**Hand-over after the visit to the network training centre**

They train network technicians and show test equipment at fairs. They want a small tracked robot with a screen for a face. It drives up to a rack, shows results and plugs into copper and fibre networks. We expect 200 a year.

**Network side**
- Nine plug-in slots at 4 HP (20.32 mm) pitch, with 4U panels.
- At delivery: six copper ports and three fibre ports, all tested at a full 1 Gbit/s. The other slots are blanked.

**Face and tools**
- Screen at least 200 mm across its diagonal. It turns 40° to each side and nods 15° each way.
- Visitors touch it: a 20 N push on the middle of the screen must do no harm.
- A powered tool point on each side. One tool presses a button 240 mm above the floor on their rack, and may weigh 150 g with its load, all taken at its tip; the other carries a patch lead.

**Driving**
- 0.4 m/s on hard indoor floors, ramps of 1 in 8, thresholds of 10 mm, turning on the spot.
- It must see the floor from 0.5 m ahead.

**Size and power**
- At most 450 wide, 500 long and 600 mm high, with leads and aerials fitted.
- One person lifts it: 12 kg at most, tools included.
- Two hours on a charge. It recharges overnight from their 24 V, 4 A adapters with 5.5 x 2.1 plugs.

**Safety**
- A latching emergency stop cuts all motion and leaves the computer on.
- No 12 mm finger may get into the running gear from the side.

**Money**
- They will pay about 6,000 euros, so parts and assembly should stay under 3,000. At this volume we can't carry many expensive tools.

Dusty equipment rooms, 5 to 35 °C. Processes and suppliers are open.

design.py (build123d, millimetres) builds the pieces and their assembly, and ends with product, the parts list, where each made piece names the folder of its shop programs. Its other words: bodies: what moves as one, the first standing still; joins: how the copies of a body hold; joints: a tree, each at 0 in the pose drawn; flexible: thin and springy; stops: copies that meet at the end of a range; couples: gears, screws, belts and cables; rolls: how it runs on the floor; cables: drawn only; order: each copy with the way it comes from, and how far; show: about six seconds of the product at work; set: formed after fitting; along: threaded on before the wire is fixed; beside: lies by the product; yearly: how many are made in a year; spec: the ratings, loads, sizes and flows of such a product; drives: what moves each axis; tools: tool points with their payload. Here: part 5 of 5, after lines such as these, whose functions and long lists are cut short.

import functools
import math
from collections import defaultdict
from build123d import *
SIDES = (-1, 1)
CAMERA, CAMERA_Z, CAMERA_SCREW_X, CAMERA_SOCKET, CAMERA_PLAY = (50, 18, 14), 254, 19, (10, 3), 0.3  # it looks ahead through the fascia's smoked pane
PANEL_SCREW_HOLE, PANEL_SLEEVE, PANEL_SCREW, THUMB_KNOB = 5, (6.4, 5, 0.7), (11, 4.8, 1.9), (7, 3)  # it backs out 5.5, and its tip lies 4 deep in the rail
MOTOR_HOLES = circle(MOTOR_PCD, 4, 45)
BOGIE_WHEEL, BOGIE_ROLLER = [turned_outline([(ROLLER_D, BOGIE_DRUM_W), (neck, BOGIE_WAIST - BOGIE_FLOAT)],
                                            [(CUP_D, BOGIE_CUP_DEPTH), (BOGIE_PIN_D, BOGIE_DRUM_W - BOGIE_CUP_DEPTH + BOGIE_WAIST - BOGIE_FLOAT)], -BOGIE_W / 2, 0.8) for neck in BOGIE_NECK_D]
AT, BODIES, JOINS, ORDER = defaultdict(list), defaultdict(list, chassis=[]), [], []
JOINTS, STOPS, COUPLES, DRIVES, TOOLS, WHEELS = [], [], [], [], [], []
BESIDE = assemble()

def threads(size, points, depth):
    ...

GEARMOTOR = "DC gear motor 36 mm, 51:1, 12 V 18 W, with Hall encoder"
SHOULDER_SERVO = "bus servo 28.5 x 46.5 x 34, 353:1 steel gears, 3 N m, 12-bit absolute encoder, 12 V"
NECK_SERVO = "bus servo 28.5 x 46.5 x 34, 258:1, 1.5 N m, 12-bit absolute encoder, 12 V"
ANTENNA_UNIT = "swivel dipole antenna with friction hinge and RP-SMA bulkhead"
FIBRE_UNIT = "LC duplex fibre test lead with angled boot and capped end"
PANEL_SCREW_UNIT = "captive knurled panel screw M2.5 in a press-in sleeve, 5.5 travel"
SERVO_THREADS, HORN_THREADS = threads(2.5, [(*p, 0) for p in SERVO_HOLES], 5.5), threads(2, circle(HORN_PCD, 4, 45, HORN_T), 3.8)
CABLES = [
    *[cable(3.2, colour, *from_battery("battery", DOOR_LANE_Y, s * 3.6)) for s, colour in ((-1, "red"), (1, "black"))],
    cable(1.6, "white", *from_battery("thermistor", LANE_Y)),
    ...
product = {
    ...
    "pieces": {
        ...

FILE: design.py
        "Grip": {"folder": "grip", "material": "PA12", "finish": "black plastic"},
        "Ethernet card": {"folder": "ethernet_card", "material": "FR4", "finish": "green plastic"},
        "Optical card": {"folder": "optical_card", "material": "FR4", "finish": "green plastic"},
        "Backplane": {"folder": "backplane", "material": "FR4", "finish": "green plastic"},
        "Control board": {"folder": "control_board", "material": "FR4", "finish": "green plastic"},
        "Shoulder plate": {"folder": "shoulder_plate", "material": "aluminium 5052-H32", "finish": "aluminium"},
        "Shoulder housing": {"folder": "shoulder_housing", "material": "aluminium 6061-T6", "finish": "#a3171d anodised aluminium"},
        "Shoulder stub": {"folder": "shoulder_stub", "material": "aluminium 7075-T6", "finish": "#1c1c1e anodised aluminium"},
        "Coupler": {"folder": "coupler", "material": "aluminium 7075-T6", "finish": "aluminium"},
        "Pod": {"folder": "pod", "material": "aluminium 6061-T6", "finish": "#a3171d anodised aluminium"},
        "Pod ring": {"folder": "pod_ring", "material": "aluminium 6061-T6", "finish": "#1c1c1e anodised aluminium"},
        "Felt ring": {"folder": "felt_ring", "material": "felt", "finish": "black felt"},
        "Neck deck": {"folder": "neck_deck", "material": "aluminium 6061-T6", "finish": "aluminium"},
        "Neck housing": {"folder": "neck_housing", "material": "aluminium 6061-T6", "finish": "aluminium"},
        "Neck post": {"folder": "neck_post", "material": "aluminium 6061-T6", "finish": "#1c1c1e anodised aluminium"},
        "Yaw gear": {"folder": "yaw_gear", "material": "brass C360", "finish": "brass"},
        "Tilt yoke": {"folder": "tilt_yoke", "material": "aluminium 7075-T6", "finish": "aluminium"},
        "Tilt block": {"folder": "tilt_block", "material": "aluminium 6061-T6", "finish": "aluminium"},
        "Tilt housing": {"folder": "tilt_housing", "material": "aluminium 6061-T6", "finish": "aluminium"},
        "Head frame": {"folder": "head_frame", "material": "aluminium 6061-T6", "finish": "aluminium"},
        "Bezel": {"folder": "bezel", "material": "ABS", "finish": "#b3191f plastic"},
        "Head shell": {"folder": "head_shell", "material": "PA12", "finish": "#3a3c3e paint"},
        "Bogie roller": {"folder": "bogie_roller", "material": "acetal (POM)", "finish": "black plastic"},
        "Bogie wheel": {"folder": "bogie_wheel", "material": "acetal (POM)", "finish": "black plastic"},
        "Bogie pin": {"folder": "bogie_pin", "material": "free-cutting steel 11SMnPb30", "finish": "blackened steel"},
        "Bogie carrier": {"folder": "bogie_carrier", "material": "PA12", "finish": "black plastic"},
        "Wand": {"folder": "wand", "material": "PA12", "finish": "#232323 plastic"},
        "Wand ferrule": {"folder": "wand_ferrule", "material": "aluminium 6061-T6", "finish": "#b3191f anodised aluminium"},
        "Wand tip": {"folder": "wand_tip", "material": "rubber", "finish": "black rubber"},
        "Wand pole": {"folder": "wand_pole", "material": "free-cutting steel 11SMnPb30", "finish": "blackened steel"},
        "Track chain": {"bought": "acetal and stainless roller chain ISO 606 06B-1 with K1 tabs on each outer link, 81 pitches, open, and a K1 connecting link", "material": "stainless steel 304", "finish": "stainless steel", "grams": 245},
        "Chain clip": {"bought": "spring clip of a 06B-1 connecting link", "material": "stainless spring steel 301", "finish": "stainless steel", "flexible": True},
        "Blind rivet": {"bought": "blind rivet ISO 15977 3.2 x 6", "material": "aluminium 5052-H32", "finish": "aluminium", "set": True},
        "Gearmotor": {"bought": GEARMOTOR, "finish": "steel", "grams": 390, "threads": threads(3, MOTOR_HOLES, 7)},
        "Gearmotor shaft": {"bought": GEARMOTOR, "finish": "steel", "grams": 14},
        "Shoulder servo": {"bought": SHOULDER_SERVO, "finish": "black plastic", "grams": 78, "threads": SERVO_THREADS},
        "Shoulder servo horn": {"bought": SHOULDER_SERVO, "finish": "aluminium", "grams": 4, "threads": HORN_THREADS},
        "Neck servo": {"bought": NECK_SERVO, "finish": "black plastic", "grams": 54, "threads": SERVO_THREADS},
        "Neck servo horn": {"bought": NECK_SERVO, "finish": "aluminium", "grams": 3, "threads": HORN_THREADS},
        "Bearing 608 outer": {"bought": "BEARING 608"},
        "Bearing 608 inner": {"bought": "BEARING 608"},
        "Bearing 6801 outer": {"bought": "BEARING 6801"},
        "Bearing 6801 inner": {"bought": "BEARING 6801"},
        "Bearing 6804 outer": {"bought": "BEARING 6804"},
        "Bearing 6804 inner": {"bought": "BEARING 6804"},
        "Circlip 12": {"bought": "retaining ring DIN 471 12 x 1", "material": "spring steel", "finish": "blackened steel", "flexible": True},
        "Circlip 20": {"bought": "retaining ring DIN 471 20 x 1.2", "material": "spring steel", "finish": "blackened steel", "flexible": True},
        "Battery": {"bought": "lithium-ion battery pack 14.4 V 10.4 Ah 4S4P with protection, balancing and thermistor", "finish": "blue plastic", "grams": 800},
        "Camera": {"bought": "USB depth camera 50 x 18 x 14, time of flight and colour, field 90 x 70 degrees, 5 V 1.5 W", "finish": "black plastic", "grams": 18, "threads": threads(3, [(s * CAMERA_SCREW_X, 0, 0) for s in SIDES], 5)},
        "Fan": {"bought": "fan 60 x 60 x 15, 5 V 1 W", "material": "PBT-GF30", "finish": "black plastic", "grams": 32},
        "Computer": {"bought": "single-board computer 85 x 56 with heat sink, 5 V 4 W", "finish": "green plastic", "grams": 52},
        "Display driver": {"bought": "USB display driver board with hub, on crimp headers, 5 V 1 W", "finish": "green plastic", "grams": 20},
        "Radio": {"bought": "USB Wi-Fi radio module 2 x 2, 5 V 1 W", "finish": "green plastic", "grams": 6},
        "Display": {"bought": "9 inch LCD panel with bonded cover glass, 5 V 3 W", "material": "glass", "finish": "#1c1c1e plastic", "grams": 210},
        "Power button": {"bought": "flat metal push button M6, 24 V 0.1 A", "finish": "stainless steel", "grams": 2, "threads": [{"male": True, "d": 6, "pitch": 0.5, "from": [0, 0, 0], "to": [0, 0, -12]}]},
        "Button nut": {"bought": "panel nut M6 x 0.5", "material": "brass C360", "finish": "steel", "threads": [{"male": False, "d": 6, "pitch": 0.5, "from": [0, 0, 0], "to": [0, 0, 2]}]},
        "Grommet": {"bought": "cable grommet 3 x 6 x 1.5", "material": "rubber", "finish": "black rubber"},
        "Motor cable tie": {"bought": "cable tie 2.5 on an adhesive mount 12.5 x 12.5, 12 high", "material": "PA6", "finish": "black plastic"},
        "Neck cable tie": {"bought": "cable tie 2.5 on an adhesive mount 12.5 x 12.5, 9 high", "material": "PA6", "finish": "black plastic"},
        "Antenna base": {"bought": ANTENNA_UNIT, "finish": "white plastic", "grams": 6, "threads": [{"male": True, "d": 6.35, "pitch": 0.71, "from": [0, 0, 0], "to": [0, 0, -8]}]},
        "Antenna": {"bought": ANTENNA_UNIT, "finish": "white plastic", "grams": 10},
        "Antenna nut": {"bought": "SMA bulkhead nut 1/4-36", "material": "brass C360", "finish": "brass", "threads": [{"male": False, "d": 6.35, "pitch": 0.71, "from": [0, 0, 0], "to": [0, 0, 2]}]},
        "RJ45 jack": {"bought": "RJ45 jack with magnetics, 10/100/1000", "finish": "#2a2a26 plastic", "grams": 6},
        "SFP cage": {"bought": "SFP cage with 20-pin socket", "finish": "steel", "grams": 5},
        "SFP transceiver": {"bought": "SFP optical transceiver 1000BASE-X, LC duplex, 3.3 V 0.7 W", "finish": "zinc steel", "grams": 18},
        "LC plug": {"bought": FIBRE_UNIT, "finish": "#2a48a8 plastic", "grams": 4},
        "Fibre lead": {"bought": FIBRE_UNIT, "finish": "#d98a2b plastic", "grams": 3},
        "Card lamp": {"bought": "right-angle 3 mm LED indicator, 2 V 5 mA", "finish": "#4d5a50 plastic", "grams": 0.3},
        "Edge socket": {"bought": "card edge socket 2 x 10, 2.54 pitch, 3 A", "finish": "black plastic", "grams": 4},
        "Connector XT60": {"bought": "header with its plug, Amass XT60, 30 A", "finish": "yellow plastic", "grams": 7},
        "Connector XT30": {"bought": "header with its plug, Amass XT30, 15 A", "finish": "yellow plastic", "grams": 2},
        "Connector VH6": {"bought": "header with its plug, JST VH 6-way, 10 A", "finish": "white plastic", "grams": 3},
        "Connector VH3": {"bought": "header with its plug, JST VH 3-way, 10 A", "finish": "white plastic", "grams": 1.5},
        "Connector VH2": {"bought": "header with its plug, JST VH 2-way, 10 A", "finish": "white plastic", "grams": 1},
        "Connector XH6": {"bought": "header with its plug, JST XH 6-way, 3 A", "finish": "white plastic", "grams": 1},
        "Connector XH4": {"bought": "header with its plug, JST XH 4-way, 3 A", "finish": "white plastic", "grams": 0.7},
        "Connector XH2": {"bought": "header with its plug, JST XH 2-way, 3 A", "finish": "white plastic", "grams": 0.4},
        "Connector EH3": {"bought": "header with its plug, JST EH 3-way, 3 A", "finish": "white plastic", "grams": 0.4},
        "Connector PH4": {"bought": "header with its plug, JST PH 4-way, 2 A", "finish": "white plastic", "grams": 0.4},
        "Connector PH3": {"bought": "header with its plug, JST PH 3-way, 2 A", "finish": "white plastic", "grams": 0.3},
        "Connector PH2": {"bought": "header with its plug, JST PH 2-way, 2 A", "finish": "white plastic", "grams": 0.2},
        "Connector ZH2": {"bought": "header with its plug, JST ZH 2-way, 1 A", "finish": "white plastic", "grams": 0.1},
        "Status lamp": {"bought": "flat-top 5 mm indicator LED on flying leads, white, 3 V 10 mA", "finish": "white plastic", "grams": 0.5},
        "Stop button": {"bought": "latching emergency stop button 16 mm, two normally closed contacts, 24 V 3 A", "finish": "red plastic", "grams": 20, "threads": [{"male": True, "d": 16, "pitch": 1, "from": [0, 0, 0], "to": [0, 0, -12]}]},
        "Stop button nut": {"bought": "panel nut M16 x 1", "material": "brass C360", "finish": "steel", "threads": [{"male": False, "d": 16, "pitch": 1, "from": [0, 0, 0], "to": [0, 0, 3]}]},
        "Main switch": {"bought": "snap-in rocker switch 19 x 13, 24 V 16 A", "material": "PA6", "finish": "black plastic", "grams": 5},
        "Charge jack": {"bought": "JACK 5.5x2.1"},
        "Jack nut": {"bought": "ISO4035 M8x1"},
        "Thumb screw sleeve": {"bought": PANEL_SCREW_UNIT, "material": "stainless steel 303", "finish": "blackened steel"},
        "Thumb screw": {"bought": PANEL_SCREW_UNIT, "material": "stainless steel 303", "finish": "blackened steel",
                        "threads": [{"male": True, "d": 2.5, "pitch": 0.45, "from": [0, 0, PANEL_SLEEVE[1] - PANEL_SCREW[0] + PANEL_SCREW[1]], "to": [0, 0, PANEL_SLEEVE[1] - PANEL_SCREW[0]]}]},
        "Magnet": {"bought": "MAGNET 12x3"},
        "Stop pin 5x10": {"bought": "ISO2338 5x10"},
        "Stop pin 3x8": {"bought": "ISO2338 3x8"},
        "Key pin 2.5x8": {"bought": "ISO2338 2.5x8"},
        "Spring sleeve": {"bought": "slotted spring pin ISO 13337 6 x 24", "material": "spring steel", "finish": "blackened steel"},
        "Insert M2.5": {"bought": "INSERT M2.5x4"},
        "Insert M4": {"bought": "INSERT M4x6"},
        "Clinch nut M3": {"bought": "CLINCH M3"},
        "Clinch nut M4": {"bought": "CLINCH M4"},
        "Clinch nut M5": {"bought": "CLINCH M5"},
        "Standoff M2.5x8": {"bought": "STANDOFF M2.5x8"},
        "Standoff M3x6": {"bought": "STANDOFF M3x6"},
        "Standoff M3x8": {"bought": "STANDOFF M3x8"},
        "Standoff M3x14": {"bought": "STANDOFF M3x14"},
        "Standoff M3x20": {"bought": "STANDOFF M3x20"},
        "Lock nut M4": {"bought": "ISO10511 M4"},
        "Thin nut M5": {"bought": "ISO4035 M5"},
        "Jack bolt M5x40": {"bought": "ISO4017 M5x40"},
        "Washer M4": {"bought": "ISO7089 M4"},
        "Washer M2.5": {"bought": "ISO7089 M2.5"},
        "Set screw M4x5": {"bought": "ISO4026 M4x5"},
        "Cap screw M2.5x20": {"bought": "ISO4762 M2.5x20"},
        "Cap screw M2x6": {"bought": "ISO4762 M2x6"},
        "Cap screw M2x8": {"bought": "ISO4762 M2x8"},
        "Cap screw M4x35": {"bought": "ISO4762 M4x35"},
        "Cap screw M4x45": {"bought": "ISO4762 M4x45"},
        "Cap screw M4x8": {"bought": "ISO4762 M4x8"},
        "Countersunk screw M2.5x8": {"bought": "ISO10642 M2.5x8"},
        "Countersunk screw M3x12": {"bought": "ISO10642 M3x12"},
        "Countersunk screw M3x8": {"bought": "ISO10642 M3x8"},
        "Post screw M3x6": {"bought": "ISO7380 M3x6", "finish": "blackened steel"},
        "Flange screw M3x6": {"bought": "flanged button screw ISO 7380-2 M3x6", "material": "bolt steel 23MnB4", "finish": "blackened steel", "threads": [{"male": True, "d": 3, "pitch": 0.5, "from": [0, 0, 0], "to": [0, 0, -6]}]},
        "Screw M2.5x5": {"bought": "ISO7380 M2.5x5"},
        "Screw M2.5x6": {"bought": "ISO7380 M2.5x6"},
        "Screw M2.5x8": {"bought": "ISO7380 M2.5x8", "finish": "zinc steel"},
        "Screw M3x10": {"bought": "ISO7380 M3x10"},
        "Screw M3x16": {"bought": "ISO7380 M3x16"},
        "Screw M3x5": {"bought": "ISO7380 M3x5"},
        "Screw M3x6": {"bought": "ISO7380 M3x6"},
        "Screw M3x8": {"bought": "ISO7380 M3x8"},
        "Screw M4x10": {"bought": "ISO7380 M4x10"},
        "Screw M4x25": {"bought": "ISO7380 M4x25"},
        "Screw M4x6": {"bought": "ISO7380 M4x6"},
        "Screw M4x8": {"bought": "ISO7380 M4x8"},
        "Screw M5x10": {"bought": "ISO7380 M5x10"},
        "Screw M5x8": {"bought": "ISO7380 M5x8"},
        "Tapping screw 2.2x6.5": {"bought": "TAPPING 2.2x6.5"},
        "Tapping screw 2.2x8": {"bought": "TAPPING 2.2x8"},
        "Tapping screw 2.9x13": {"bought": "TAPPING 2.9x13"},
    },
    "bodies": dict(BODIES),
    "joins": JOINS,
    "joints": JOINTS,
    "stops": STOPS,
    "couples": COUPLES,
    "drives": DRIVES,
    "tools": TOOLS,
    "rolls": {"along": [0, -1, 0], "wheels": WHEELS},
    # 14.4 V, 22 A peak: battery and 25 A fuse, on the control board.
    # 24 V, 4 A from the adapter: behind a 5 A fuse, a suppressor and a damping electrolytic. It holds the drives' relay off.
    #   An LT3652HV charges the pack alone at 2 A to 16.5 V, between 0 and 40 C by the pack's thermistor. Its timer ends the charge after 6.6 h; the controller reads its state and can stop it sooner.
    # 14.4 V drive rail, 18.5 A peak: behind a 30 A relay and a soft-start FET in series, each held on through one contact of the stop button. The controller watches both, and arms them again only at the face's button.
    #   Two DRV8874 bridges drive the track motors (5.8 A peak each, with a resettable fuse against a long stall), whose encoders share their cables.
    # Two 12 V servo rails, 4.5 A each, 3.7 A at stall: a converter on the drive rail for each shoulder and one neck servo; one three-core bus cable to each servo, which carries its encoder.
    # Live rail, 12 to 24 V, 3.3 A at 14.4: from the adapter through a diode, or else from the pack through a 5 A fuse and a FET that the adapter turns off.
    #   Behind the main switch and a FET that the face's button turns on and the controller holds, it feeds the backplane (2.1 A with nine cards, a fuse in each slot) and the 5 V converter.
    # 5 V rail, 4 A, of which 2.4 A are used: computer, camera, fan, controller with gyro and tilt sensor, status lamp, and display, radio and button in the head.
    # The leads of the rear cover let it tip back by 30 degrees before they are unplugged.
    "cables": CABLES,
    "order": ORDER,
    "beside": BESIDE,
    "show": [{"move": {"roll": -220, "neck yaw": -40}, "seconds": 1.5}, {"move": {"neck yaw": 40, "head tilt": -15, "left shoulder": 100}, "seconds": 1.5},
             {"move": {"roll": 0, "neck yaw": 0, "head tilt": 18, "right shoulder": 100}, "seconds": 1.5}, {"move": {"head tilt": 0, "left shoulder": 0, "right shoulder": 0}, "seconds": 1.5}],
    "spec": {"grams": 10900, "volts": 14.4, "run_hours": 2},
}
